**Kick-off: robot vacuum cleaner and mop with lidar**

A consumer floor-care brand wants a robot that vacuums and damp-mops homes in one run. It finds its way by lidar. We develop it and have it made under contract, 30,000 a year. The brand's owners have pets and mixed floors, and they complain of robots that get stuck or choke on hair.

What it must do:

- Turn round on the spot in a gap 400 mm wide (soft bristles may bend), and pass under furniture 110 mm off the floor.
- Weigh no more than 4 kg with the box empty.
- Cross door thresholds 15 mm high, and travel at 0.25 m/s or more.
- Give 4,000 Pa of suction, and run for 45 minutes at full suction on one charge.
- Hold at least 200 ml of dust and 200 ml of water.
- Sweep dirt out from along the skirting board.
- Notice when it touches furniture ahead or at its front corners, stay off stairs, and stop its drives when picked up.
- Let the owner take out the main brush for hair by hand, without tools.

What it must fit:

- The brand's self-emptying station, which stays as it is. The robot backs in, guided by an infrared beacon. Two sprung contacts, 60 mm apart and 55 mm above the floor, give 24 V at 1 A. A suction mouth on the centre line seals round an opening 28 mm wide and 18 mm high, whose lower edge is 17 mm above the floor.
- The brand's 14.4 V battery range.

Use is indoors, daily, at 5 to 40 °C, in dust, hair and spilt water. IEC 60335-2-2 applies to the appliance and IEC 62133-2 to the battery, and all lasers must be class 1.

Processes and suppliers are open.

## Design

**1. Loads that follow from the brief**

I plan for 3.5 kg dry and 0.4 kg in the box: 3.9 kg, or 38 N. Carpet is the hardest steady drive, at about 0.15 × 38 = 5.7 N. The hardest short load is a threshold. When a 70 mm wheel meets a 15 mm edge, the load acts √(35² − 20²) = 28.7 mm from that edge. With up to 19 N on each wheel, that takes 0.55 N m a wheel.

**2. A round body that turns about its own centre**

A D-shaped body 350 mm wide and long would take a wider brush. Its front corners lie 247 mm from the centre, though, so it needs 495 mm to turn. I choose a round body of 175 mm radius with the drive wheels on its centre line. The bumper's rubbing lip is the furthest hard point, at 177.2 mm, so it turns within 355 mm.

**3. What goes where under 98 mm**

- The battery lies ahead of the wheels, the roller between them and the box behind. The box's rear wall carries the station's contacts and emptying port.
- Eight 18650 cells in one layer would be 74 mm deep. Only about 52 mm is free between the caster's well and the roller frame's pivot. Stacked two by two, the pack is 37 mm deep and 37 mm high.
- The lidar looks out between 81.5 and 91.5 mm, above the 79 mm top. A motor under its centre would reach down to 43.7 mm, but the roller's hood rises to 46.9 mm when it floats up. So the motor stands 50 mm to the side and drives by a round belt, 5 to 1.
- Coils carry power to the turning head and light brings the data back, so no cable twists.

**4. Wheels that drop to keep their grip**

- Each wheel sits on an arm 56.2 mm long that swings down 29°, a drop of 27 mm. The motor lies in the arm's pivot. A sliding module would carry motor and leads up and down; here they only turn.
- The spring pulls 13 N at 33 mm above the pivot. That presses the wheel down with 13 × 33 / 56.2 = 7.6 N when raised, and about 3 N at full drop. Raised, the arm bears on its housing and carries the robot.
- Three spur stages give 4 × 4.33 × 3.58 = 62 to 1. The motor's 3.5 mN m becomes 0.15 N m after losses, so both wheels push with 2 × 0.15 / 0.035 = 8.6 N against the 5.7 N needed. The peak is 0.6 N m against 0.55.
- At that peak the last gear's teeth carry 0.6 / 0.0172 = 35 N. Acetal and nylon gears alternate, so like never runs on like.
- The axle runs in a 686 ball bearing beside the wheel and a sintered bush at its far end. With 19 N on the wheel, the bearing carries 19 × 26 / 16.5 = 30 N.

**5. A roller that follows the floor and comes out by hand**

- The roller is 38 mm across and 154.5 mm long, with three blades and three bristle rows. Its frame hangs from a pivot 56 mm ahead and can sink 3 mm or rise 6 mm. A fixed roller could lose the floor on uneven boards or stall in deep carpet.
- Two gear stages give 6.3 to 1. At 1,250 rpm the roller needs 0.045 N m, about 8 mN m at the motor. That motor's continuous rating must be confirmed.
- A silicone bellows joins the moving throat to the box.
- The guard snaps on by four ramped barbs. Its spacer holds the roller's square end in the drive; with the guard off, the roller slides out and drops.

**6. Side brushes for the skirting board**

Each brush sweeps a radius of 82.5 mm about a shaft 108 mm off centre, so it reaches 190 mm, 15 mm past the body. The train is 52 to 1 and shares its pinion and compound gears with the wheels. Its 0.04 N m gives 0.5 N at the bristle tips.

**7. Air and water in one box**

- Air passes a mesh, a foam and a pleated H13 filter before the fan. At 4,000 Pa the dust lid is drawn shut with 0.004 × 84.5 × 64.8 = 22 N.
- The dust chamber measures 84.5 × 64.8 × 52.3 mm, or 286 ml; lid and seal leave about 270. The tank holds about 245 ml.
- The emptying port's flap hangs 46 mm inside its tunnel, because outside it would lie where the station's mouth has to seal. It opens rearward from a seat of 24.7 × 14.5 mm. Its leaf is 2 mm thick: 1 mm of the same rubber would bow eight times as far under the fan's suction, and could be drawn through.
- The pump's bay drains through its floor. The tank's top is welded on a raised rib that melts into the rim.

**8. Touch, stairs and lifting**

- The bumper wraps just over half the body. It slides 4 mm on two pegs, against two springs that together push 1.9 N at rest and 4.3 N at the end, and presses two microswitches.
- Four infrared sensors look for stairs. A dropped wheel arm opens a switch's circuit, and so does a broken wire.
- The caster's nose slopes at 34° up to 19 mm, and the skirt ends at 18 mm, so a 15 mm threshold first meets slopes.
- The mop plate's underside lies 6.6 mm below the bottom cover, and a square front edge could catch on a threshold. So a ramp of 23° ahead of the cloth rises to 0.7 mm below the cover. Six ribs carry it over the cloth's hem.

**9. Processes for 30,000 a year**

- **Housings, frames and gears:** injection moulded. Walls are mostly 2 mm with 0.6° draft, the main inside corners are rounded, and faces where steel shuts on steel lean 3.5°. Chassis and wheel arms are PC-ABS for toughness; the box and windows are PC; most other housings are ABS.
- **Tyres, side brushes and roller sleeve:** TPE moulded round their cores, which saves gluing.
- **Axles and caster stem:** cold headed, knurled where pressed in, zinc plated.
- **Charging contacts:** stamped brass, nickel plated.
- **Seals and flaps:** cut from sheet, or pressed in rubber or silicone.
- **Roller tube:** sawn from extruded ABS tube.
- **Bought:** motors, fan, pump, battery, bearings, pins, sensors, lidar module, mesh and pleated filter.

The bottom cover's bosses lie up to 248 mm apart, so they are 9 mm across in 10 mm wells. That takes up the shrinkage of two mouldings.

**10. Wiring**

- Fan 3.1 A, wheels 2 A, roller 2 A and side brushes 1.2 A make 8.3 A at their peaks. With the electronics it is about 9.1 A, through AWG 16 wires and a 10 A socket.
- Six cores run to each wheel for motor and encoder. The lidar's lead has a loop, so it plugs in with the shell held up.
- The box connects through spring pins, and stops on ribs 0.8 mm before the faces of the connector halves touch.

**Order of assembly**

1. Fit caster, sensors and speaker to the chassis.
2. Lower in wheel arms and housings, hook the springs, and fit the side drives.
3. Fit the roller unit, bellows, fan, laser bracket and main board; push in the box.
4. Screw on the shell with lidar and key board hung under it.
5. Slide on the bumper from the front and screw on its strip.
6. Add turret cap, key, bezel, top disc and collar.
7. From below: cover, battery and door, guard, side brushes, mop.

**Service**

- Box, mop plate, guard and roller come off by hand. The caster's pin is prised out.
- Four screws free the battery.
- The shell's screws lie under the taped top disc, which must be peeled off first.

**Check against the brief**

Touch at the turret, asked for below, is missing from the model that follows, and it can't be released until it has that, the brand has settled the question on carpets, and the points marked open at the end are closed.

- Vacuuming and mopping in one run: missed on mixed floors. The mop plate does not lift, and must come off for carpet. Question to the brand: may carpets have a run of their own, or is a lifting plate worth a motor and its room?
- Turning gap 400 mm: met, 355 mm.
- Height 110 mm: met, 98 mm.
- Mass 4 kg: 3.5 kg by estimate; to be weighed.
- Threshold 15 mm: to be tested. The peak torque exceeds the need by under a tenth, on estimated losses. Friction alone would have to reach 28.7 / 20 = 1.4, more than rubber gives, so the climb depends on the tyre's blocks and some run-up. If they fail, it needs deeper blocks, or larger wheels with stronger motors. Behind the wheels, the mop plate's ramp leads up to the cloth, whose soft front edge may still catch. This must be tested with the plate on; the plate may have to come off for such thresholds.
- Speed 0.25 m/s: met, 80 rpm gives 0.29 m/s.
- Suction 4,000 Pa: the fan's rating; at the roller, to be tested.
- 45 minutes: to be tested. 14.4 × 5.2 = 75 Wh, at 45 W for the fan and about 30 W for the rest, gives an hour.
- Dust and water, 200 ml each: met, about 270 and 245 ml.
- Skirting board: the brushes reach 15 mm past the side; how well they sweep is to be tested.
- Touch, stairs and lifting: missed at the turret, the rest to be tested. The turret has no touch switch and can wedge under furniture between 80 and 98 mm high. Its cap must give way to a knock and press a switch, so that the robot backs off; the mount has to be worked out, and takes room in the turret.
- Main brush out without tools: to be tested. No screw holds it, and the guard should let go at about 40 N.
- 14.4 V battery range: voltage met; the pack's shape and plug are still to be checked against the brand's packs.
- Station: to be tested. Two receivers look rearward for the beacon. The contact pads span 45 to 69 mm in height and the emptying port has the right size and place. The flap's leaf, 14 mm long, swings about a line 45 mm inside the port, so it stays 45 − 14 = 31 mm clear of the station's mouth. But its seat narrows the way to 71% of the port's area, and its sill stands 2 mm above the dust chamber's floor, so emptying has to be tested.
- Standards and laser class: to be tested. The lidar and line lasers are bought as class 1; the time-of-flight wall sensors, which usually hold lasers too, must be ordered so.
- Daily use at 5 to 40 °C, in dust, hair and spilt water: not shown. The brushed motors' life and the pack's heat at 40 °C must be worked out, and the robot tested with hair and water.

**Trade-offs, some still open**

- The bumper switches work only after about 3 mm of the 4 mm travel, 3.8 mm at worst. At full speed the bumper reaches its stops, so the sensors must slow the robot first. Open: only 0.2 mm is left for tolerances, here and at the lift switches, so the places of the pushers' faces must be set from a tolerance sum.
- No stair sensor looks rearward, so the robot may reverse only over floor it has just crossed. Open: unless the control is proved to keep to that, also when docking, the chassis needs a rear sensor.
- Each side brush is held by a screw, so clearing it fully takes a screwdriver.
- The 10 A battery socket has little margin over 9.1 A, and hardly any at 12 V, when the fan alone takes 45 / 12 = 3.8 A. Open: the control must cap the peaks, or socket and fuse must be larger.
- The roller's gear case hangs 4.4 mm above the floor and relies on the frame's float.

design.py (build123d, millimetres) builds the pieces and their assembly, and ends with product, the parts list, where each made piece names the folder of its shop programs. Its other words: bodies: what moves as one, the first standing still; joins: how the copies of a body hold; joints: a tree, each at 0 in the pose drawn; stops: copies that meet at the end of a range; couples: gears, screws, belts and cables; followers: pushed along until they touch; rolls: how it runs on the floor; springs: their two ends; cables: drawn only; order: each copy with the way it comes from, and how far; show: about six seconds of the product at work; along: threaded on before the wire is fixed; bends: pressed aside as the other moves; limbs: a latch, tab or flap that bends as part of its piece; yearly: how many are made in a year; spec: the ratings, loads, sizes and flows of such a product; drives: what moves each axis. Part 1 of 5:

FILE: design.py
"""Round robot vacuum and mop with a lidar turret. The front is -y, the robot's left is +x."""
import math

from build123d import *


# ---- Moulding and screws
WALL, DRAFT, PLAY, LAND = 2.0, 0.6, 0.25, 2.6  # LAND: the length of a seat that has no draft
CORNER, SMALL_CORNER, SHUT_OFF = WALL / 2, 0.8, 3.5  # radius of inside corners, and of those at thin walls; lean where steel shuts on steel
SPRUE_AT = (0, -31)  # under the chassis
PILOT, CLEAR, BOSS_D = 2.3, 3.2, 6.2  # for 2.9 mm thread-forming screws
SMALL_PILOT, SMALL_CLEAR, SMALL_BOSS_D = 1.7, 2.4, 4.8  # for 2.2 mm thread-forming screws
SCREW_L, SHORT_L = 9.5, 6.5
TOWER_D, TOWER_DRAFT, TIGHT = 7.2, 1, 0.08  # TIGHT: a press fit's interference in plastic
BOND, SWITCH_PEG_D, FLAT = 0.2, 2.25, 0.5  # play of a bonded seat; a microswitch's locating pegs; depth of the flat on a motor's shaft

# ---- Skin
BODY_R, SKIRT_Z, LEAN, SKIN = 175, 18, 2, 2.2
SHOULDER_Z, CREST_Z, CREST_R, CREST_W = 76, 80, 166.2, 2.2
DECK_Z, DECK_UNDER, DECK_R, DECK_SHIFT = 76, 73.6, 168, 3
DISC_R, DISC_Z, DISC_HOLE_R = 157.5, 79, 50
COLLAR_R, COLLAR_IN, COLLAR_Z = 53, 39.6, 80
CAP_R, CAP_Z, CAP_FOOT_R, CAP_BORE_R, SLOT_LOW, SLOT_HIGH = 38, 98, 39.2, 34.2, 81.5, 91.5
POST_W, POST_IN, POST_OUT, CAP_SCREW_R = 2.8, 31.8, 36.4, 44
WELL_R, WELL_REAR, WELL_Z, WELL_HOLE_R = 51, 44, 71.5, 32
KEY_Y, KEY_L, KEY_W, BEZEL_W = -115, 44, 18, 1.1
KEY_PIVOT_Z, TRUNNION_D, TRUNNION_X, KEY_STEM_Y, KEY_GAP, KEY_TILT = 74.7, 2.6, 10.7, 13, 0.3, 2.4
BUMPER_END_Y, SHELL_START_Y, BUMPER_TRAVEL = 7, 13, 4
FLANGE_R, FLANGE_SHIFT, FLANGE_Z, FLANGE_END_Y = 160, 2.5, 77, -2
LIP_Z, LIP_OUT, LIP_END_Y = 23.5, 2.2, -44
CREASE_Z, CREASE_RISE, CHEEK_OUT, CHEEK_SHIFT = 71, 5, 0.35, 0.7
VISOR_LOW, VISOR_TOP, VISOR_TAIL_Z, VISOR_FOOT_X, VISOR_KNEE_X, VISOR_TIP_X = 30, 70, 64.3, 100, 113.5, 133
WINDOW = [(39, 33), (75.5, 33), (85, 59), (50, 59)]  # corners of a laser window, x and z
OVAL_ANGLE, OVAL_Z, OVAL_W, OVAL_H = 78, 48.5, 14, 30
VENT_Z, VENT_PITCH, VENT_H = 45, 7.5, 2.4
VENT_ROWS = [[(72, 88), (96, 110)], [(66, 80), (84, 96), (100, 114)], [(60, 71), (75, 87), (91, 117)],
             [(66, 77), (81, 96), (100, 114)], [(72, 88), (96, 110)]]  # each slot from y to y
BOX_HALF, BOX_LOW, BOX_TOP = 112, 14.7, 71
SIDE_X, SIDE_Y, SWEEP_R, SLEEVE_R, SIDE_PHASE = 108, -101, 82.5, 42, {1: 23, -1: 46}

# ---- Chassis
FLOOR_Z, FLOOR_TOP, FLOOR_R, RAMP_R, LEDGE_Z, LEDGE_TOP = 12, 14.5, 145, 152.5, 19.9, 21.8
LEDGE_R, LEDGE_SHIFT, REAR_R = 167, 4, 172.3
TOWER_Z = 70
SHELL_SCREWS = [(s * x, y) for s in (1, -1) for x, y in ((50, -124), (78, -54), (152, -14), (139, 53))] + [(-114, 99), (71, 48)]
STRIP_R, STRIP_IN, STRIP_ANGLES, PEG_X, PEG_Y, PEG_D = 170, 158, (8, 35, 60, 83), 161, -4, 5
STRIP_Z = LEDGE_Z - PLAY - 1.6  # no lower than the skirt: it passes over an 18 mm threshold
BUMP_SPRING_X, BUMP_SPRING_Z, BUMP_SEAT_Y, BUMP_SPRING_L = 76, 24.7, -136, 15
BUMP_SWITCH_X, BUMP_SWITCH_Y = 57, -140
SWITCH_PRESSED, LEVER_ANGLE = 7.8, 12.5  # a microswitch works at 8.8 +- 0.8 from its holes, so its lever is pressed to 7.8
BATTERY_L, BATTERY_W, BATTERY_Y, BATTERY_Z, BAY_ROOF_Z = 134, 37, -81, 15, 53.4  # eight 18650 cells, two by two by two
PACK_PLUG, NICHE_Z = (73, -70.5), 40
DOOR_SCREWS = [(s * x, y) for s in (1, -1) for x, y in ((36, -107), (16, -55))]
COVER_R, COVER_T, COVER_SCREWS = 144.8, 2.4, [(s * x, y) for s in (1, -1) for x, y in ((36, -128), (64, -32), (124, 50))]
COVER_BOSS_D, COVER_PLAY = 9, 1  # its bosses and screws lie up to 248 apart, so they have room for the shrinkage of two mouldings
CLIFF_L, CLIFF_W, CLIFF_SEAT_Z, CLIFF_EYE_X, CLIFF_VIEW_D = 14, 8, 26, 3.4, 14
CLIFFS = [(s * x, y) for s in (1, -1) for x, y in ((34, -144), (132.5, -81))]
WALL_SENSOR_X, WALL_SENSOR_Y, WALL_SEAT_Z = 155, -36, 36
DOCK_EYES, DOCK_EYE_W, DOCK_EYE_Z = [(122.5, 107), (-122.5, 107)], 5, 15.2  # they look rearward under the skirt
CARPET_AT, CARPET_D, CARPET_SEAT_Z = (-80, -34), 14, 22
SPEAKER_AT, SPEAKER_D, SPEAKER_Z = (-121, 72), 28, 22.5
BRACKET_Z, BRACKET_SCREWS, LASER_R, EAR_SPAN = 36, [(20, -156), (-20, -156)], 153, 24
LASER_X, LASER_Y, LASER_TOE = 60.5, -142.5, 15  # the lasers toe in, so that their upright lines cross ahead of the receiver

# ---- Gears: module, teeth of the pinion, teeth of the wheel
STAGE_1, STAGE_2, STAGE_3, STAGE_SIDE = (0.5, 12, 48), (0.6, 12, 52), (0.8, 12, 43), (0.8, 12, 36)
ROLLER_STAGE_1, ROLLER_STAGE_2 = (0.6, 13, 50), (1.0, 14, 23)  # the big wheel passes the output's shaft by 0.9
SHIFT, BACKLASH = 0.3, 0.16  # in modules
GEAR_1_W, GEAR_1_L, GEAR_2_W, GEAR_2_L, OUTPUT_W, PINION_W = 4, 9.5, 4.5, 11, 6, 4.5
PIN_1, PIN_2, BUSH_L, PIN_SEAT = 2, 3, 3, 0.99  # the seat of a pin in plastic is one per cent tight


def centres(stage):
    return stage[0] * (stage[1] + stage[2]) / 2


def ratio(*stages):
    return math.prod(-s[2] / s[1] for s in stages)


def polar(r, angle, about=(0, 0)):
    return about[0] + r * math.cos(math.radians(angle)), about[1] + r * math.sin(math.radians(angle))


# ---- Wheel modules
WHEEL_R, WHEEL_W, WHEEL_X, RIM_R, DROP = 35, 18, 115, 30, 29
HUB_SEAT_D, HUB_NOSE = 5.6, 6.8  # the knurl raises the seat to 5.85, which passes through the 6 mm bearing
GEAR_2_Y = -centres(STAGE_3)
GEAR_1_Y = GEAR_2_Y - centres(STAGE_2)
PIVOT_Y = GEAR_1_Y - centres(STAGE_1)
ARM_X, ARM_FLOOR_X, ARM_RIM_X, CUP_END_X, CUP_R, STUB_D, STUB_END_X = 125, 127, 139.5, 99, 14.2, 8, 147.3
ARM_SCREWS = [(-41, 17.4), (-41, -17.4), (21.2, 0)]  # along and across the arm
ARM_HULL = [(0, 0, 18.5), (PIVOT_Y, 0, 13.3)]
WHEEL_WELL = (104.7, 144.8, -72, 38)  # inside: x from, to, y from, to
ROOF_Z, LEVER_X, LEVER_T, HOOK_Z, ANCHOR_Y, GUSSET_L = 58, 141, 3.4, 68, 28, 24
PUSHER_AHEAD, PUSHER_UP, PUSHER_D, PUSHER_L = 7, 26, 3, 9  # from the arm's pivot: the peg that presses the lift switch at the end of the drop
PUSHER_END_Y = PIVOT_Y + polar(PUSHER_UP, 90 - DROP)[0] - polar(PUSHER_AHEAD, DROP)[0] + PUSHER_D / 2 - 0.05  # its drafted flank, with the wheel dropped
LIFT_SWITCH_X, LIFT_SWITCH_Y, ARM_PIN_END = 126.5, PUSHER_END_Y + SWITCH_PRESSED, ARM_RIM_X + 2.4
HOUSING_SCREWS = [(113, 44), (151, 14), (151, -51)]

# ---- Caster
CASTER_Y, TRAIL, CASTER_R, CASTER_W, FORK_R, FORK_TOP, SOCKET_Z, STEM_TOP = -130, 7, 10, 14, 20.3, 23, 29, 39
NOSE_Z, SKID_Y, SKID_Z = 19, 1, 4.5  # the fork's underside rises toward the front at 34 degrees, to above an 18 mm threshold
CASTER_PIN_D, CASTER_PIN_L, CHEEK_T, FINGER_T, FINGER_TOP, BARB = 3, 30, 2.4, 1.6, 17, 0.4
PIN_FRONT, PIN_REAR = TRAIL - CASTER_PIN_D / 2 - 0.05, TRAIL + CASTER_PIN_D / 2 + 0.05

# ---- Side brush drives
SIDE_GEAR_2 = polar(centres(STAGE_SIDE), 211, (SIDE_X, SIDE_Y))
SIDE_PIN_LINE = 99
SIDE_GEAR_1 = polar(centres(STAGE_2), SIDE_PIN_LINE, SIDE_GEAR_2)
SIDE_MOTOR = polar(centres(STAGE_1), 10, SIDE_GEAR_1)
SIDE_MOTOR_TURN, SIDE_CASE_Z, SIDE_LID_Z, HAIR_CUP_R = 100, 22.3, 40.6, 12.5
SIDE_PIN_Z = SIDE_CASE_Z - 0.8
HEX_LOW, HEX_TOP, HUB_R, HUB_LOW, SPINDLE_BORE, THRUST_D = 10, 14.4, 5, 5.5, 4, 5.4
SIDE_SCREWS = [(69, -120), (86, -134), (119, -80)]
SIDE_HULL = [(SIDE_X, SIDE_Y, 15.7), (*SIDE_MOTOR, 11.3), (*SIDE_GEAR_1, 13.1), (*SIDE_GEAR_2, 16.7)]

# ---- Roller unit
ROLLER_Y, ROLLER_R, ROLLER_FROM, ROLLER_TO, TUBE_R, TWIST = 10, 19, -82.5, 72, 10, 90
SLEEVE_OUT, BACK_R, SQUARE, SQUARE_IN = 12.8, 11, 5.15, 5.5  # the roller's rubber sleeve; the backs of its bristle rows; its square, and how far that enters the socket
HOOD_R, HOOD_WALL, HOOD_FROM, HOOD_TO, HOOD_LOW, ROLLER_RIM_X = 20.2, 1.8, -100.2, 82, 8, 94.5
THROAT_X, THROAT_Z, THROAT_W, THROAT_H, THROAT_Y = -8, 29.5, 56, 15, 35.5
BELLOWS_T, FOLD_DEPTH, FOLDS, PORT_OUT = 0.6, 4.6, 2, 3.2  # PORT_OUT: how far the bay's port stands out from the air way
BEAD_H, BEAD_L, CUFF_Y, CUFF_GRIP, CUFF_T = 0.8, 1.5, THROAT_Y - 3.3, 0.4, 1.8  # the bead round the throat, and the bellows' cuff that is stretched over it
FRAME_PIVOT_Y, TONGUE_FROM, TONGUE_TO, FRAME_LIFT, FRAME_DROP, STOP_Y = -46, -46, 28, 6, 3, -26
SADDLES, SADDLE_SPAN, CLAMP_Z, CLAMP_TOP = (TONGUE_FROM - 4, TONGUE_TO + 4), 13, 22.3, 24
ROLLER_PIN_X, END_CAP_X, SQUEEGEE_Y = HOOD_TO - 1.7, ROLLER_FROM - 4.2, ROLLER_Y + 19.5
END_CAP_BACK, STOP_D = END_CAP_X - 5.3, 3.5
ROLLER_GEAR = polar(centres(ROLLER_STAGE_2), 135, (ROLLER_Y, ROLLER_R))  # y and z
ROLLER_MOTOR, ROLLER_MOTOR_TURN = polar(centres(ROLLER_STAGE_1), 145, ROLLER_GEAR), 55
HOOD_LUGS = [(ROLLER_Y + 24.5, ROLLER_R), (ROLLER_Y + 6, 43.8), (ROLLER_Y - 26.5, ROLLER_R)]
ROLLER_HULL = [(ROLLER_Y, ROLLER_R, 12.8), (*ROLLER_GEAR, 16.1), (*ROLLER_MOTOR, 11.3), (*ROLLER_GEAR, 16.1)]
HOOD_STOP_X, LIFTED_AXIS = 37, polar(ROLLER_Y - FRAME_PIVOT_Y, FRAME_LIFT, (FRAME_PIVOT_Y, ROLLER_R))
CATCH_X, BRUSH_OPENING = (-78, 58), (HOOD_FROM - 1.5, 100.3, -20.5, 39.5)

# ---- Lidar
LIDAR_Z, HEAD_R, HEAD_TOP, PLATTER_Z, SCAN_Z, BELT_Z = 56, 30, 94.5, 75, 86.5, 64.5
BELT_D, BIG_PULLEY_D, SMALL_PULLEY_D, BELT_CENTRES, LIDAR_MOTOR_ANGLE, HEAD_TURN = 1.5, 50, 10, 50, 205, 30
CODE_TEETH, CODE_R, CODE_T, CODE_H, TOOTH_ANGLE, ZERO_ANGLE = 15, 23.4, 1.3, 3, 12, 6  # the code ring: one tooth is narrower, and marks zero
INDEX_AT, INDEX_GAP, INDEX_H = (0, -CODE_R), 3, 4.2
LIDAR_MOTOR = polar(BELT_CENTRES, LIDAR_MOTOR_ANGLE)
LIDAR_SCREWS = [(s * 24, t * 38) for s in (1, -1) for t in (1, -1)]

# ---- Box and fan
BOX_FRONT, BOX_LEFT, BOX_RIGHT, WING_Y, BOX_FLAT_Y, BOX_RIM_Z, BAY_GAP = 49.5, 58, -100, 117, 167, 69, 0.9
BOX_R, BAY_TOP, BAY_FLOOR_END = 172.6, 73.3, 108
FLARE_Y, FLARE_W, FLARE_RISE = BOX_FRONT - 0.5, 2.5, 0.8  # the bellows' lip lies behind the bay's wall, and flares toward the box
PORT_GRIP, SPIGOT_OUT, SPIGOT_L = 0.1, 1.1, 2.5  # the bellows' collar is pressed into the port; a spigot round the box's inlet enters it
TANK_X, FILTER_X, DRY_BAY_X, PORT_HALF, PORT_TOP, FLAP_SEAT_Y = -59.5, 25.7, 42, 14, 35, WING_Y + 3
TANK_WING_X = -38
MESH_T, FOAM_T, FILTER_T = 1.5, 4, 10
LATCH_Y, LATCH_TRAVEL, CONTACT_X, CONTACT_W, CONTACT_T = 150, 4.8, 30, 12, 0.4
HOOK_T, LATCH_SPRING_Y, BLADE_Z, BUTTON_NOTCH_W = 5.6, LATCH_Y + 8, 43, 22.9
NOTCH_Y, NOTCH_Z, NOTCH_W, TANK_WALL = 127, BOX_RIM_Z - 3.2, 6.4, 1.7
LATCH_Z, BUTTON_LOW, MOP_R, MOP_FRONT, MOP_Z, MOP_T = 61, 57, 163, 62, 3, 2.6
PUMP_AT, FILL_AT, NOZZLE_AT, MOP_PEGS, MOP_PEG_D = (29, 148), (-78, 95), (29, 124), [(-29, 150), (58, 140)], 4.3
MOP_SOCKET_D, BOOT_END_Y = 7.2, WING_Y - 1.5
MOP_RESTS, DRIP_XS, GUTTER_L = [(s * x, y) for s in (1, -1) for x, y in ((30, 72), (71, 72), (112, 72))], range(-80, 81, 20), 174
POGO_X, POGO_Z, POGO_D, POGO_FLAT, POGO_STEP, POGO_GAP = 66.5, 62, 9, 3.6, 1, 0.8
GUIDE_PLAY, GUIDE_YS, BOX_STOPS = 0.2, (60, 108), (-80, 42)
PUMP_Z, DRAINS, DRAIN_D = 20.7, [(-21, 124), (-21, 160), (21, 122), (20, 161)], 4
DIRECTOR_W, DIRECTOR_H = 0.7, 0.4
FAN_X, FAN_Z, FAN_R, FAN_Y, FAN_SEAT_Y, INLET_R = 90, 45, 28, 104, 70, 13
FAN_SEAT_R, BOOT_R, FAN_SCREWS = 19.8, 16.5, [(FAN_X + s * 25.5, FAN_SEAT_Y) for s in (1, -1)]

# ---- Boards
BOARD_HALF, BOARD_FRONT, BOARD_REAR, BOARD_Z, BOARD_T = 66, -115, -50, 58.6, 1.6
BOARD_SCREWS = [(s * x, y) for x, y in ((61, -110), (54, -63)) for s in (1, -1)]  # on towers, and on the roof of the battery's bay
KEY_BOARD_Z, KEY_BOARD_T, KEY_BOARD_SCREW_X = 67.3, 1.2, 16


# ======== Sketches and features
CUT, KEEP = Mode.SUBTRACT, Mode.INTERSECT
SIDE, FRONT = Plane.YZ, Plane.XZ  # sketches in (y, z) raised along +x, and in (x, z) raised along -y


def upward(face):
    return face if face.normal_at().Z > 0 else -face


def outline(points, radius=0.0):
    """A polygon with rounded corners; a third number in a point is that corner's own radius."""
    corners = []
    for k, point in enumerate(points):
        here, r = Vector(*point[:2]), point[2] if len(point) > 2 else radius
        back, on = ((Vector(*points[(k + n) % len(points)][:2]) - here).normalized() for n in (-1, 1))
        half = math.radians(back.get_angle(on)) / 2
        reach = r / math.tan(half)
        corners.append((here + back * reach, here + (back + on).normalized() * (r / math.sin(half) - r), here + on * reach))
    edges = []
    for (a, b, c), following in zip(corners, corners[1:] + corners[:1]):
        if (a - c).length > 1e-6:
            edges.append(Edge.make_three_point_arc(a, b, c))
        if (following[0] - c).length > 1e-6:
            edges.append(Edge.make_line(c, following[0]))
    return upward(Face(Wire(edges)))


def rect(x0, x1, y0, y1, radius=0.0):
    return outline([(x0, y0), (x1, y0), (x1, y1), (x0, y1)], radius)


def patch(at, length, width, radius=0.0):
    return rect(at[0] - length / 2, at[0] + length / 2, at[1] - width / 2, at[1] + width / 2, radius)


def oval(at, length, width):
    return patch(at, length, width, min(length, width) / 2)


def disc(r, at=(0, 0)):
    return Face(Wire.make_circle(r, Plane((*at, 0))))


def hull(circles, grow=0.0):
    """The outline of a band drawn round circles (x, y, r), given anticlockwise."""
    def normal(a, b):
        return math.degrees(math.atan2(b[1] - a[1], b[0] - a[0]) - math.acos((a[2] - b[2]) / math.dist(a[:2], b[:2])))
    edges = []
    for k, here in enumerate(circles):
        after = circles[(k + 1) % len(circles)]
        start, end = normal(circles[k - 1], here), normal(here, after)
        span = (end - start) % 360
        edges.append(Edge.make_three_point_arc(*(polar(here[2] + grow, start + span * t, here) for t in (0, 0.5, 1))))
        edges.append(Edge.make_line(polar(here[2] + grow, end, here), polar(after[2] + grow, end, after)))
    return upward(Face(Wire(edges)))


def joined(first, *more, less=(), within=None):
    """One sketch from several."""
    face = first.fuse(*more) if more else first
    face = face.cut(*less) if less else face
    face = face.intersect(within) if within else face
    return upward(Compound(list(face.faces())).clean().faces()[0])


def tapered(face, z0, z1, draft=DRAFT, on=Plane.XY):
    """The sketch raised from z0 to z1 of a plane, narrowing toward z1 by its draft."""
    with BuildPart() as block:
        extrude(face, abs(z1 - z0), dir=(0, 0, 1), taper=draft, clean=False)
    solid = block.part.solid()
    return on.offset(z0).location * (solid if z1 > z0 else solid.mirror(Plane.XY))


def pad(faces, z0, z1, draft=DRAFT, on=Plane.XY, mode=Mode.ADD):
    add([tapered(f, z0, z1, draft, on) for f in (faces if isinstance(faces, list) else [faces])], mode=mode)


def pocket(faces, z0, z1, draft=DRAFT, on=Plane.XY):
    pad(faces, z0, z1, draft, on, CUT)


def rounded(face, radius):
    """The sketch with all its corners rounded."""
    edges = face.outer_wire().order_edges()
    corners = [b @ 0 for a, b in zip(edges, [*edges[1:], edges[0]]) if (a % 1).get_angle(b % 0) > 5]
    return upward(face.fillet_2d(radius, [face.vertices().sort_by_distance(at)[0] for at in corners]))


def edges_at(shape, z):
    return [edge for edge in shape.edges() if all(abs((edge @ t).Z - z) < 1e-3 for t in (0, 0.5, 1))]


def eased(solid, z, radius=CORNER):
    """The body with its edges at height z rounded: cut from a piece, it leaves round inside corners."""
    with BuildPart() as body:
        add(solid)
        fillet(edges_at(body, z), radius)
    return body.part.solid()


def footed(solid, z, radius=CORNER, way=1):
    """A wall or boss with a fillet round its root, where it rises (or hangs: way -1) from a face at height z."""
    low, high = solid.bounding_box().min, solid.bounding_box().max
    land = block(low.X - 5, high.X + 5, low.Y - 5, high.Y + 5, *sorted((z, z - way * 20)))
    with BuildPart() as wall:
        add([solid, land])
        fillet([edge for wire in wall.faces().filter_by_position(Axis.Z, z - 1e-3, z + 1e-3).sort_by(SortBy.AREA)[-1].inner_wires() for edge in wire.edges()], radius)
        add(land, mode=CUT)
    return wall.part.solid()


def peg(at, d, z0, z1, draft=DRAFT, on=Plane.XY):
    plane, high = Plane(on.from_local_coords((*at[:2], z0)), on.x_dir, on.z_dir * math.copysign(1, z1 - z0)), abs(z1 - z0)
    return Solid.make_cone(d / 2, d / 2 - high * math.tan(math.radians(draft)), high, plane) if draft else Solid.make_cylinder(d / 2, high, plane)


def bosses(places, d, z0, z1, draft=DRAFT, on=Plane.XY):
    add([peg(at, d, z0, z1, draft, on) for at in places])


def holes(places, d, z0, z1, draft=0.0, on=Plane.XY):
    add([peg(at, d, z0, z1, draft, on) for at in places], mode=CUT)


def turned(profile, at=(0, 0), on=Plane.XY):
    """The profile (r, z, corner radius) revolved about an upright axis of a plane; its seam lies at +y."""
    with BuildPart() as ring:
        revolve(Plane.YZ * outline(profile), Axis.Z)
    return on.location * Pos(*at) * ring.part.solid()


def seat(at, d, floor, mouth, draft=1.5):
    """A bore for a bearing or shaft: straight over its land, and drafted from there to its mouth."""
    land = floor + math.copysign(LAND, mouth - floor)
    add([peg(at, d, floor, land, 0), peg(at, d, land, mouth, -draft)], mode=CUT)


def flatted(d, flat):
    """A round section with one flat, so far from its axis."""
    return joined(disc(d / 2), within=rect(-d, flat, -d, d))


def block(x0, x1, y0, y1, z0, z1):
    return Solid.make_box(x1 - x0, y1 - y0, z1 - z0, Plane((x0, y0, z0)))


def both(*shapes):
    return [s for shape in shapes for s in (shape, shape.mirror(Plane.YZ))]


def sides(places):
    return [(s * x, y) for s in (1, -1) for x, y in places]


def other_hand(part):
    with BuildPart() as mirrored:
        add(part)
        mirror(about=Plane.YZ, mode=Mode.REPLACE)
    return mirrored.part


def bearing_at(angle, r):
    """The place at radius r, so many degrees to the left of straight ahead."""
    return polar(r, angle - 90)


# ======== Skin
def wall_r(z):
    return BODY_R - (z - SKIRT_Z) * math.tan(math.radians(LEAN))


def drum(out, z0=SKIRT_Z - 5, z1=CREST_Z, shift=0.0):
    """Everything inside the side wall's outer face moved out by so much."""
    return turned([(0, z0), (wall_r(z0) + out, z0), (wall_r(z1) + out, z1), (0, z1)], (0, -shift))


def rim_profile():
    """Side wall, chamfer, crest and the hollow that falls to the top disc."""
    return [(BODY_R - SKIN, SKIRT_Z), (BODY_R, SKIRT_Z), (wall_r(SHOULDER_Z), SHOULDER_Z, 2), (CREST_R + CREST_W, CREST_Z - 0.1, 0.8),
            (CREST_R, CREST_Z + 0.1, 0.8), (CREST_R - 3, DISC_Z - 0.3, 5), (DISC_R + 0.7, DISC_Z - 0.7)]


def box_opening():
    return tapered(rect(-BOX_HALF - 1.4, BOX_HALF + 1.4, WING_Y, 260), SKIRT_Z - 1, BOX_TOP + 0.6)


def vent_slots():
    return [tapered(oval(((a + b) / 2, VENT_Z + (2 - k) * VENT_PITCH), b - a + 0.6, VENT_H + 0.6), BODY_R, 118, 0.5, SIDE)
            for k, row in enumerate(VENT_ROWS) for a, b in row]


def fan_gate():
    """The rib under the deck that closes the notch over the fan's boot."""
    return tapered(rect(FAN_X - 16, FAN_X + 16, WING_Y - 3, WING_Y - 1), DECK_UNDER, FAN_Z + BOOT_R)


def cap_screws():
    return [polar(CAP_SCREW_R, a) for a in range(45, 360, 90)]


def turret_well(grow):
    return joined(disc(WELL_R + grow), within=rect(-60, 60, -60, WELL_REAR + grow))


def make_upper_shell():
    key_screws = sides([(KEY_BOARD_SCREW_X, KEY_Y)])
    inner = wall_r(SHOULDER_Z) - SKIN
    with BuildPart() as shell:
        add(turned(rim_profile() + [(DISC_R + 0.6, DECK_Z), (DISC_R - 5, DECK_Z), (DISC_R - 5, DECK_UNDER), (FLANGE_R, DECK_UNDER), (FLANGE_R + 2, DECK_Z),
                                    (CREST_R - 2, DECK_Z + 0.4), (CREST_R + 1.3, CREST_Z - 2.2, 0.6), (inner, SHOULDER_Z - 0.6)]))
        pad(rect(-200, 200, SHELL_START_Y - 0.5, 200), SKIRT_Z, CREST_Z + 1, mode=KEEP)
        pad(joined(disc(DECK_R, (0, DECK_SHIFT)), within=rect(-200, 200, -200, SHELL_START_Y + 1)).fuse(disc(DISC_R - 2)).clean().faces()[0], DECK_UNDER, DECK_Z, 0)
        add(box_opening(), mode=CUT)
        add(vent_slots(), mode=CUT)
        # Under the deck: turret well, screw wells, bosses and guides
        pad(turret_well(WALL), DECK_UNDER, WELL_Z - WALL, 2)
        bosses(SHELL_SCREWS, 10.4, DECK_UNDER, TOWER_Z, 2)
        bosses(cap_screws(), BOSS_D, WELL_Z - WALL, WELL_Z - 7.5)
        bosses(LIDAR_SCREWS, BOSS_D, WELL_Z - WALL, LIDAR_Z + WALL)
        bosses(key_screws, SMALL_BOSS_D, DECK_UNDER, KEY_BOARD_Z + KEY_BOARD_T)
        pad([patch((s * 11, KEY_Y), 8, 6) for s in (1, -1)], DECK_UNDER, DECK_UNDER - 1.8, 0)
        pad([rect(x - 0.7, x + 0.7, 56, 135) for x in (BOX_RIGHT + 6, BOX_LEFT - 6)], DECK_UNDER, BOX_TOP + 0.4, 0)
        pad([rect(-half, half, y - 0.6, y + 0.6) for half, y in ((45, -147), (66, -141), (122, -90), (130, -80), (68, -62))]
            + [rect(x - 0.6, x + 0.6, -80, 42) for x in (-98, -62, 62, 98)] + [rect(x - 0.6, x + 0.6, -141, -90) for x in (-40, 40)], DECK_UNDER, DECK_UNDER - 2.2, 0)
        for long, wide in ((7, 1.7), (1.7, 7)):  # posts that take a knock on the lifted brush frame
            pad([patch(at, long, wide) for at in sides([(HOOD_STOP_X, LIFTED_AXIS[0])])], WELL_Z - WALL, LIFTED_AXIS[1] + HOOD_R + HOOD_WALL + 0.3)
        add(fan_gate())
        bosses([bearing_at(a, FLANGE_R + 2.8) for a in (-80, -30, 30, 80)], 4, DECK_Z, DECK_Z + 0.4, 0)  # the bumper rides on these
        pocket(turret_well(0), DECK_Z, WELL_Z, 2)
        holes([(0, 0)], 2 * WELL_HOLE_R, WELL_Z, WELL_Z - WALL)
        holes(SHELL_SCREWS, 6.8, DECK_Z, TOWER_Z + WALL, 2)
        holes(SHELL_SCREWS, CLEAR, TOWER_Z, DECK_Z)
        holes(cap_screws(), PILOT, WELL_Z, WELL_Z - 8)
        holes(LIDAR_SCREWS, PILOT, LIDAR_Z, WELL_Z - WALL)
        holes(key_screws, SMALL_PILOT, KEY_BOARD_Z, DECK_Z - 1.2)
        pocket(oval((0, KEY_Y), KEY_W - 2, KEY_L - 2), DECK_Z, DECK_UNDER - 2)
        pocket(patch((0, KEY_Y), KEY_W + 5, TRUNNION_D + 0.2), DECK_Z, KEY_PIVOT_Z - TRUNNION_D / 2 - 0.1, 0)  # seats of the key's trunnions
        pocket(rect(-7.5, 7.5, LATCH_Y - HOOK_T / 2 - 0.6, LATCH_Y + HOOK_T / 2 + 0.05), DECK_Z, DECK_UNDER, 0)  # the box's latch catches here
    return shell.part


def make_top_disc():
    with BuildPart() as top:
        add(turned([(DISC_HOLE_R, DECK_Z), (DISC_R, DECK_Z), (DISC_R - 0.05, DISC_Z, 2.4), (DISC_HOLE_R, DISC_Z)]))
        pocket(oval((0, KEY_Y), KEY_W + 0.3, KEY_L + 0.3), DECK_Z, DISC_Z, 0)
        pocket(oval((0, KEY_Y), KEY_W + 7.4, KEY_L + 6.4), DECK_Z, DISC_Z - WALL, 0)  # over the bezel's flange
    return top.part


def make_collar():
    with BuildPart() as collar:
        add(turned([(COLLAR_IN, DISC_Z - 1.4), (DISC_HOLE_R - 1.8, DISC_Z - 1), (DISC_HOLE_R - 1.7, DECK_Z + 0.5), (DISC_HOLE_R - 0.2, DECK_Z + 0.5),
                    (DISC_HOLE_R - 0.1, DISC_Z), (COLLAR_R, DISC_Z), (COLLAR_R - 0.3, COLLAR_Z + 0.1, 0.7), (COLLAR_IN + 0.1, DISC_Z + 0.3, 0.4)]))
    return collar.part


def make_turret_cap():
    """Its posts lie on the diagonals of its own frame, between the four slides of its mould."""
    ears = [polar(CAP_SCREW_R, a) for a in range(0, 360, 90)]
    with BuildPart() as cap:
        add(turned([(0, CAP_Z - WALL), (CAP_BORE_R - 0.2, CAP_Z - WALL, 1), (CAP_BORE_R - 0.1, SLOT_HIGH), (CAP_R, SLOT_HIGH + 0.3), (CAP_R - 0.1, CAP_Z - 2.4, 1),
                    (CAP_R - 2.4, CAP_Z, 1.5), (CAP_BORE_R + 0.4, CAP_Z), (CAP_BORE_R, CAP_Z - 0.4), (CAP_BORE_R - 0.4, CAP_Z), (0, CAP_Z)]))
        add(turned([(CAP_BORE_R + 0.1, SLOT_LOW), (CAP_BORE_R + 0.2, DISC_Z - 1), (CAP_FOOT_R - 2.2, DISC_Z - 1.6), (CAP_FOOT_R - WALL, WELL_Z), (CAP_FOOT_R, WELL_Z),
                    (CAP_FOOT_R, DISC_Z + 0.2, 0.4), (POST_OUT + 0.2, DISC_Z + 0.6), (POST_OUT - 0.3, SLOT_LOW - 0.2, 0.6)]))
        with PolarLocations(0, 4, 45):
            pad(rect(POST_IN, POST_OUT, -POST_W / 2, POST_W / 2, 0.6), CAP_Z - WALL + 0.5, DISC_Z + 0.4)
        with PolarLocations(0, 4):
            pad(rect(CAP_FOOT_R - 1, CAP_SCREW_R + 4, -4, 4, 1.5), WELL_Z, WELL_Z + WALL, 0)
        holes(ears, CLEAR, WELL_Z, WELL_Z + WALL)
    return cap.part


def make_key_bezel():
    with BuildPart() as bezel:
        pad(oval((0, 0), KEY_W + 7, KEY_L + 5), DECK_Z, DISC_Z - WALL, 0)
        pad(oval((0, 0), KEY_W, KEY_L), DISC_Z - WALL, DISC_Z + 0.1, 0)
        pocket(oval((0, 0), KEY_W - 2 * BEZEL_W, KEY_L - 2 * BEZEL_W), DISC_Z + 0.1, DECK_Z)
        chamfer(bezel.faces().sort_by(Axis.Z)[-1].inner_wires()[0].edges(), 0.5)
    return bezel.part


def make_key():
    wide, long = KEY_W - 2 * (BEZEL_W + PLAY), KEY_L - 2 * (BEZEL_W + PLAY)
    with BuildPart() as key:
        pad(oval((0, 0), wide, long), KEY_PIVOT_Z, DISC_Z + 0.2, 1)
        fillet(key.edges().group_by(Axis.Z)[-1], 0.6)
        bosses([(0, KEY_PIVOT_Z)], TRUNNION_D, -TRUNNION_X, TRUNNION_X, 0, SIDE)  # trunnions: they end 0.8 short of their seats, which leaves room for the gate's vestige
        pocket(oval((0, 0), wide - 2.8, long - 2.8), KEY_PIVOT_Z - 1.5, DISC_Z - 1.6, 1)
        bosses([(0, KEY_STEM_Y), (0, -KEY_STEM_Y)], 2.6, DISC_Z - 1.6, KEY_BOARD_Z + KEY_BOARD_T + 4.3 + KEY_GAP)
    return key.part


def visor_outline(grow=0.0):
    """The visor seen from the front: a deep middle and two thin tails."""
    half = [(VISOR_FOOT_X + 0.7 * grow, VISOR_LOW - grow, 9 + grow), (VISOR_KNEE_X + 0.75 * grow, VISOR_TAIL_Z - 2.5 - 0.85 * grow, 20 - grow),
            (VISOR_TIP_X + grow, VISOR_TAIL_Z - 0.9 * grow, 2.4 + grow), (VISOR_TIP_X + grow, VISOR_TOP + grow, 2.4 + grow)]
    return outline(half + [(-x, z, r) for x, z, r in half[::-1]])


def oval_plane(side):
    return Plane((0, 0, OVAL_Z), x_dir=(*polar(1, side * OVAL_ANGLE), 0), z_dir=(*bearing_at(side * OVAL_ANGLE, 1), 0))


def oval_cut(side):
    return tapered(oval((0, 0), OVAL_W + 5.6, OVAL_H + 5.6), wall_r(OVAL_Z) + 1.2, wall_r(OVAL_Z) - SKIN - 1.2, 38, oval_plane(side))


def strip_screws():
    return [bearing_at(s * a, STRIP_R) for s in (1, -1) for a in STRIP_ANGLES]


def bumper_cheeks():
    """The lower panels, which stand a little proud. Their bevelled crease rises from the visor's tails over the oval windows to the bumper's ends."""
    crease = turned([(0, -90), (BODY_R + 10, -90), (BODY_R + 10, -10), (BODY_R - 10, 10), (0, 10)])
    with BuildPart() as cheeks:
        add(drum(CHEEK_OUT, SKIRT_Z, SHOULDER_Z, CHEEK_SHIFT))
        add(Pos(0, 0, CREASE_Z) * Rot(CREASE_RISE, 0, 0) * crease, mode=KEEP)
        add(block(-200, 200, -200, BUMPER_END_Y, 0, CREST_Z), mode=KEEP)
        add(drum(-1), mode=CUT)
        pocket(visor_outline(2.2), 0, 200, 0, FRONT)
    return cheeks.part


def bumper_fittings():
    """Screw bosses, spring seats and switch pushers on the inside."""
    top = LEDGE_Z + 4.4
    with BuildPart() as fittings:
        for x, y in strip_screws():
            inboard, outboard = (v * math.copysign(1, x) for v in (-2.3, 2.3 if abs(x) < STRIP_IN else 8))
            pad(outline([(x + inboard, y + 2.4, 2.2), (x + 1.15 * inboard, y - 34), (x + 1.15 * outboard, y - 34), (x + outboard, y + 2.4, 2.2)]), LEDGE_Z - PLAY, top + 1, 0)
            pocket(outline([(y + 3, top), (y - 35, top + 0.4), (y - 35, top + 2), (y + 3, top + 2)]), x - 10, x + 10, 0, SIDE)  # draft
        face = -BUMP_SEAT_Y + BUMP_SPRING_L
        bosses(sides([(BUMP_SPRING_X, BUMP_SPRING_Z)]), 5.6, face + 7, face, on=FRONT)
        bosses(sides([(BUMP_SPRING_X, BUMP_SPRING_Z)]), 4, face, face - 5, 3, FRONT)
        pad([patch(at, 2, 4) for at in sides([(BUMP_SWITCH_X - 4.5, LEDGE_TOP + 3.2)])], BODY_R, -BUMP_SWITCH_Y + SWITCH_PRESSED + BUMPER_TRAVEL, on=FRONT)
        add(drum(-1), mode=KEEP)
    return fittings.part


def make_bumper():
    with BuildPart() as bumper:
        add(turned(rim_profile() + [(DISC_R + 0.7, FLANGE_Z + 0.3), (wall_r(DECK_Z) - SKIN, DECK_Z + 0.1, 1.5 * CORNER)]))
        add(block(-200, 200, -200, BUMPER_END_Y, 0, CAP_Z), mode=KEEP)
        holes([(0, -FLANGE_SHIFT)], 2 * FLANGE_R, DECK_Z, CREST_Z)
        pocket(rect(-CREST_R + 1.5, CREST_R - 1.5, FLANGE_END_Y, BUMPER_END_Y + 1), DECK_Z, CREST_Z + 1, 0)
        add(bumper_cheeks())
        lip = turned([(BODY_R - 1, SKIRT_Z), (BODY_R + LIP_OUT, SKIRT_Z, 1), (BODY_R + LIP_OUT - 0.2, LIP_Z, 1), (BODY_R + 1, LIP_Z + 0.2),
                      (BODY_R + 0.9, LIP_Z + 2), (BODY_R - 1, LIP_Z + 2.6)])
        add(lip.intersect(block(-200, 200, -200, LIP_END_Y, 0, CAP_Z)))
        pocket(visor_outline(), 0, 200, 0, FRONT)
        add([oval_cut(1), oval_cut(-1)], mode=CUT)
        add(bumper_fittings())
        holes(strip_screws(), SMALL_PILOT, SKIRT_Z, VISOR_LOW - 3)
        holes(sides([(BUMP_SPRING_X, BUMP_SPRING_Z)]), 1.6, -BUMP_SEAT_Y, -BUMP_SEAT_Y + BUMP_SPRING_L + 3, on=FRONT)
    return bumper.part


def laser_window(side, grow):
    middle = [sum(p[k] for p in WINDOW) / 4 for k in (0, 1)]
    return outline([(side * (x + math.copysign(grow, x - middle[0])), z + math.copysign(grow, z - middle[1])) for x, z in WINDOW], 5 + grow)


def visor_layer(sketch, outer, inner):
    with BuildPart() as layer:
        pad(sketch, 60, 200, 0, FRONT)
        add(drum(outer), mode=KEEP)
        add(drum(inner), mode=CUT)
    return layer.part


def make_visor():
    with BuildPart() as visor:
        add(visor_layer(visor_outline(-0.1), -0.1, -SKIN))
        add(visor_layer(visor_outline(2.4).cut(visor_outline(-1.6)).face(), -SKIN, -SKIN - 1.3))  # bonding flange
        add(visor_layer([laser_window(s, 0) for s in (1, -1)], 1, -0.6), mode=CUT)
        add(visor_layer([laser_window(s, -1.2) for s in (1, -1)], 1, -1.1), mode=CUT)
    return visor.part


def make_side_window():
    """Built straight ahead, and turned to either end of the bumper."""
    with BuildPart() as pane:
        add(visor_layer(oval((0, OVAL_Z), OVAL_W + 7, OVAL_H + 7), -SKIN, -SKIN - 1.5))
    return pane.part


def make_bumper_strip():
    top = LEDGE_Z - PLAY
    with BuildPart() as strip:
        pad(joined(disc(BODY_R - SKIN - 0.15), less=[disc(STRIP_IN)], within=rect(-200, 200, -200, 2)), STRIP_Z, top, 0)
        holes([(x, y - BUMPER_TRAVEL / 2) for x, y in sides([(SIDE_X, SIDE_Y)])], 2 * HAIR_CUP_R + 6, STRIP_Z, top)
        holes([(x + math.copysign(CLIFF_EYE_X, x), y - BUMPER_TRAVEL / 2) for x, y in CLIFFS[1::2]], CLIFF_VIEW_D, STRIP_Z, top)  # the side cliff sensors look through these
        bosses(sides([(PEG_X, PEG_Y)]), PEG_D, top, LEDGE_TOP, 0)
        holes(strip_screws(), SMALL_CLEAR, STRIP_Z, top)
        holes(strip_screws(), 3.8, STRIP_Z, STRIP_Z + 1, 45)  # countersinks
    return strip.part


def brush_line():
    """Middle of a side brush's arm, as radius and height: hub, sleeve's end, knee and tip."""
    return (9, 9), (SLEEVE_R, 6.2), (62, 1.4), (SWEEP_R, 0.9)


def make_bristle_tuft():
    """A sheaf of nylon filaments that fans out and lies over on the floor."""
    hub, sleeve, knee, tip = brush_line()
    root = (SLEEVE_R - 10, sleeve[1] + 10 * (hub[1] - sleeve[1]) / (sleeve[0] - hub[0]))
    with BuildPart() as tuft:
        pad(outline([(root[0], root[1] - 1), (sleeve[0] + 2, sleeve[1] - 1.2, 15), (knee[0], knee[1] - 1, 40), (tip[0] + 1, 0), (tip[0] + 1, 1.8),
                     (knee[0], knee[1] + 1.1, 40), (sleeve[0] + 2, sleeve[1] + 0.8, 15), (root[0], root[1] + 1)]), -6, 6, 0, FRONT)
        ends = []
        for k in range(5):
            y, reach = 1.9 * (k - 2), SWEEP_R - 0.8 * (k % 2)
            ends += [(reach, y - 0.8), (reach, y + 0.8), (knee[0], 0.55 * (y + 0.95))]
        pad(outline([(root[0], -1.5), (SLEEVE_R + 2, -1.5), (knee[0], -2.5), *ends[:-1], (knee[0], 2.5), (SLEEVE_R + 2, 1.5), (root[0], 1.5)]), -1, 12, 0, mode=KEEP)
    return tuft.part


def make_brush_hub():
    """The hard core of a side brush. Its six spokes lie buried in the rubber."""
    with BuildPart() as hub:
        add(turned([(SMALL_CLEAR / 2, HEX_LOW - WALL), (3, HEX_LOW - WALL), (3.1, HUB_LOW), (HUB_R, HUB_LOW), (HUB_R, HUB_LOW + LAND), (HUB_R - 0.1, HEX_TOP), (SMALL_CLEAR / 2, HEX_TOP)]))
        with PolarLocations(0, 6, 30):
            pad(rect(HUB_R - 1, 8.4, -1.3, 1.3, 0.6), HUB_LOW + 1.2, HUB_LOW + LAND, 0)
        pocket(outline([polar(3.56, a) for a in range(0, 360, 60)]), HEX_TOP, HEX_LOW, 0.5)  # 6 mm hexagon
    return hub.part


def make_side_brush():
    hub, sleeve = brush_line()[:2]
    slope = math.degrees(math.atan2(hub[1] - sleeve[1], sleeve[0] - hub[0]))
    with BuildPart() as brush:
        add(turned([(HUB_R - 1, HUB_LOW), (9.5, HUB_LOW, 1), (10.5, hub[1]), (10.2, 13, 1), (HUB_R - 1, 13)]))
        with PolarLocations(0, 3):
            pad(outline([(-2.6, 0), (-2.3, -1.8, 0.6), (2.3, -1.8, 0.6), (2.6, 0), (2.3, 1.8, 0.6), (-2.3, 1.8, 0.6)]), 0, math.dist(hub, sleeve), 0,
                Plane((hub[0], 0, hub[1]), x_dir=(0, 1, 0), z_dir=(math.cos(math.radians(slope)), 0, -math.sin(math.radians(slope)))))
            add(make_bristle_tuft(), mode=CUT)
        add(turned([(0, 13.1), (0, 9.5), (8.1, 9.5), (8.3, 13.1)]), mode=CUT)
        add(make_brush_hub(), mode=CUT)
    return brush.part


# ======== Chassis
def towers():
    """Hollow screw towers: place and height."""
    return ([(at, TOWER_Z) for at in SHELL_SCREWS] + [(at, BOARD_Z) for at in BOARD_SCREWS[:2]] + [(at, SIDE_LID_Z) for at in sides(SIDE_SCREWS)]
            + [(at, WHEEL_R) for at in sides(HOUSING_SCREWS)] + [(at, BRACKET_Z) for at in BRACKET_SCREWS] + [(at, FAN_Z) for at in FAN_SCREWS])


def tower(at, d, top):
    return peg(at, d + 2 * (top - FLOOR_Z) * math.tan(math.radians(TOWER_DRAFT)), FLOOR_Z, top, TOWER_DRAFT)


def well_outline(grow):
    x0, x1, y0, y1 = WHEEL_WELL
    return rect(x0 - grow, x1 + grow, y0 - grow, y1 + grow, 1.5 + grow)


def door_outline(grow):
    half, front, rear = BATTERY_L / 2 + 4 + grow, BATTERY_Y - BATTERY_W / 2 - 4 - grow, BATTERY_Y + BATTERY_W / 2 + 3.5 + grow
    (x0, y0), (x1, y1) = DOOR_SCREWS[:2]
    ear = 4.5 + grow
    left = [(x0 - ear, front), (x0 - ear, y0 - ear, 3), (x0 + ear, y0 - ear, 3), (x0 + ear, front), (half, front, 3), (half, rear, 3),
            (x1 + ear, rear), (x1 + ear, y1 + ear, 3), (x1 - ear, y1 + ear, 3), (x1 - ear, rear)]
    return outline(left + [(-p[0], *p[1:]) for p in left[::-1]])


def bay_outline(grow, rear=200):
    corner = max(3 + grow, WALL)
    return outline([(BOX_RIGHT - grow, BOX_FRONT - grow, corner), (BOX_LEFT + grow, BOX_FRONT - grow, corner), (BOX_LEFT + grow, WING_Y - grow), (BOX_HALF + grow, WING_Y - grow),
                    (BOX_HALF + grow, rear, 0), (-BOX_HALF - grow, rear, 0), (-BOX_HALF - grow, WING_Y - grow), (BOX_RIGHT - grow, WING_Y - grow)], WALL)


def throat_outline(grow):
    return patch((THROAT_X, THROAT_Z), THROAT_W + 2 * grow, THROAT_H + 2 * grow)


def bellows_room():
    """Where the floor is open under the folds, so that they can sink with the brush frame."""
    half = THROAT_W / 2 + FOLD_DEPTH + 4
    return rect(THROAT_X - half, THROAT_X + half, BRUSH_OPENING[3] - 2, BOX_FRONT - BAY_GAP - WALL, 1)


def plug_niche(grow):
    return rect(BATTERY_L / 2 - 4, PACK_PLUG[0] + 3.6 + grow, PACK_PLUG[1] - 9.2 - grow, PACK_PLUG[1] + 9.2 + grow, 0.6 + grow)


def wall_sensors():
    return sides([(WALL_SENSOR_X, WALL_SENSOR_Y)])

def chassis_underside():
    """Everything that opens toward the floor."""
    return [turned([(0, 0), (200, 0), (200, LEDGE_Z), (RAMP_R, LEDGE_Z, WALL), (FLOOR_R, FLOOR_Z), (0, FLOOR_Z)]),
            tapered(door_outline(0.3), FLOOR_Z, BATTERY_Z, 0),
            eased(tapered(patch((0, BATTERY_Y), BATTERY_L + 1.6, BATTERY_W + 1.6, 1.5), BATTERY_Z, BAY_ROOF_Z), BAY_ROOF_Z),
            tapered(plug_niche(0), FLOOR_Z, NICHE_Z),
            eased(peg((0, CASTER_Y), 2 * FORK_R + 2, FLOOR_Z, SOCKET_Z), SOCKET_Z),
            *both(tapered(well_outline(0.25), FLOOR_Z, WHEEL_R)),
            *(tapered(patch(at, CLIFF_L + 0.7, CLIFF_W + 0.7), FLOOR_Z, CLIFF_SEAT_Z - 3) for at in CLIFFS),
            *(tapered(patch(at, CLIFF_W + 0.8, CLIFF_L + 0.8), FLOOR_Z, WALL_SEAT_Z - 3) for at in wall_sensors()),
            peg(CARPET_AT, CARPET_D + 0.6, FLOOR_Z, CARPET_SEAT_Z - 3),
            *(peg(at, 2 * HAIR_CUP_R + 0.5, FLOOR_Z, SIDE_CASE_Z) for at in sides([(SIDE_X, SIDE_Y)])),
            *(peg(at, COVER_BOSS_D + COVER_PLAY, FLOOR_Z, BATTERY_Z, 0) for at in COVER_SCREWS),
            *(tower(at, TOWER_D - 3.2, top - 9) for at, top in towers() if top - 9 > LEDGE_TOP)]


def pogo_outline(grow, at=(POGO_X, POGO_Z)):
    """A connector's section. Its flat, at the top, keys it."""
    return joined(disc(POGO_D / 2 + grow, at), within=rect(at[0] - POGO_D, at[0] + POGO_D, at[1] - POGO_D, at[1] + POGO_FLAT + grow))


def bay_ribs():
    """Guides with a lead-in centre the box, and two stops end its way before the connectors meet."""
    inset = (BOX_RIM_Z - FLOOR_TOP) * math.tan(math.radians(DRAFT))  # the box is so much smaller at the floor
    guides = [outline([(x + s * 2.6, y - 3), (x - s * (inset - GUIDE_PLAY), y - 3), (x - s * (inset - GUIDE_PLAY), y), (x + s * 0.8, y + 4), (x + s * 2.6, y + 4)][::-s])
              for x, s in ((BOX_LEFT, 1), (BOX_RIGHT, -1)) for y in GUIDE_YS]
    stops = [rect(x - 2, x + 2, BOX_FRONT - 2.6, BOX_FRONT + inset - 0.03) for x in BOX_STOPS]
    return [tapered(rib, FLOOR_TOP, BOX_RIM_Z) for rib in guides + stops]


def bay_ports():
    return [tapered(throat_outline(PORT_OUT), -BOX_FRONT + 4, -200, 0, FRONT), tapered(pogo_outline(0.05), -WING_Y + 4, -200, 0, FRONT),
            tapered(pogo_outline(1.05), -WING_Y + POGO_GAP + POGO_STEP, -200, 0, FRONT)]


def switch_pins(x, y):
    return [(x + s * 4.75, y) for s in (1, -1)]


def speaker_holes():
    return [SPEAKER_AT] + [polar(r, a, SPEAKER_AT) for r, step in ((5, 60), (9.8, 30)) for a in range(0, 360, step)]


def saddle_screws():
    return [(x, FRAME_PIVOT_Y + s * SADDLE_SPAN / 2) for x in SADDLES for s in (1, -1)]


def inner_wall(r, shift, where, top):
    inside, outside, lean = r - 2.9, r - 0.3, (top - LEDGE_TOP) * math.tan(math.radians(DRAFT))
    ring = turned([(inside - 2, LEDGE_Z), (outside + 2, LEDGE_Z), (outside + 2, LEDGE_TOP), (outside, LEDGE_TOP, CORNER), (outside - lean, top),
                   (inside + lean, top), (inside, LEDGE_TOP, CORNER), (inside - 2, LEDGE_TOP)], (0, shift))
    return ring.intersect(tapered(where, LEDGE_Z - 1, top + 1)).solid()


def pivot_saddles():
    """The notches in the walls of the left wheel well, in which the arm swings."""
    return [peg((PIVOT_Y, WHEEL_R), 2 * (CUP_R + PLAY), WHEEL_WELL[0] - 3, WHEEL_WELL[0] + 2, 0, SIDE),
            peg((PIVOT_Y, WHEEL_R), STUB_D + 2 * PLAY, WHEEL_WELL[1] - 2, STUB_END_X + 0.3, 0, SIDE)]


def chassis_tray():
    """Floor, ramp and ledge with the main walls, which stand on fillets. The underside is still solid."""
    with BuildPart() as tray:
        add(turned([(0, FLOOR_Z - WALL), (210, FLOOR_Z - WALL), (210, LEDGE_TOP), (RAMP_R - 1.3, LEDGE_TOP, 2 * WALL), (FLOOR_R - 0.8, FLOOR_TOP, WALL), (0, FLOOR_TOP)]))
        add([tapered(bay_outline(BAY_GAP + WALL, BOX_FLAT_Y), FLOOR_Z, BAY_TOP), *both(tapered(well_outline(0.25 + WALL), FLOOR_Z, WHEEL_R)),
             peg((0, CASTER_Y), 2 * FORK_R + 6, FLOOR_Z, SOCKET_Z + WALL)])
        fillet(tray.edges(Select.NEW), CORNER)
        # Inner walls behind the bumper and the shell
        add([inner_wall(LEDGE_R, LEDGE_SHIFT, rect(-44, 44, -200, 0), BRACKET_Z - 5),
             *(inner_wall(LEDGE_R, LEDGE_SHIFT, rect(x, x + 200, WALL_SENSOR_Y + 10, SHELL_START_Y - 1), ROOF_Z) for x in (0, -200)),
             *(inner_wall(REAR_R - 1.2, 0, rect(x, x + 200, SHELL_START_Y + 3, end), ROOF_Z) for x, end in ((0, 54), (-200, WING_Y)))])
        add(drum(-SKIN - 0.4, 0), mode=KEEP)
        pocket(joined(rect(-200, 200, -200, SHELL_START_Y + 1), less=[disc(LEDGE_R, (0, LEDGE_SHIFT))]), 0, LEDGE_TOP + CORNER, 0)
        add(eased(tapered(bay_outline(BAY_GAP), BAY_TOP, FLOOR_TOP), FLOOR_TOP), mode=CUT)
    return tray.part


def on_floor(*solids):
    """Walls and bosses, with a fillet at their root where the floor is flat."""
    add([footed(solid, FLOOR_TOP - 0.05) if math.hypot(solid.center().X, solid.center().Y) < FLOOR_R else solid for solid in solids])
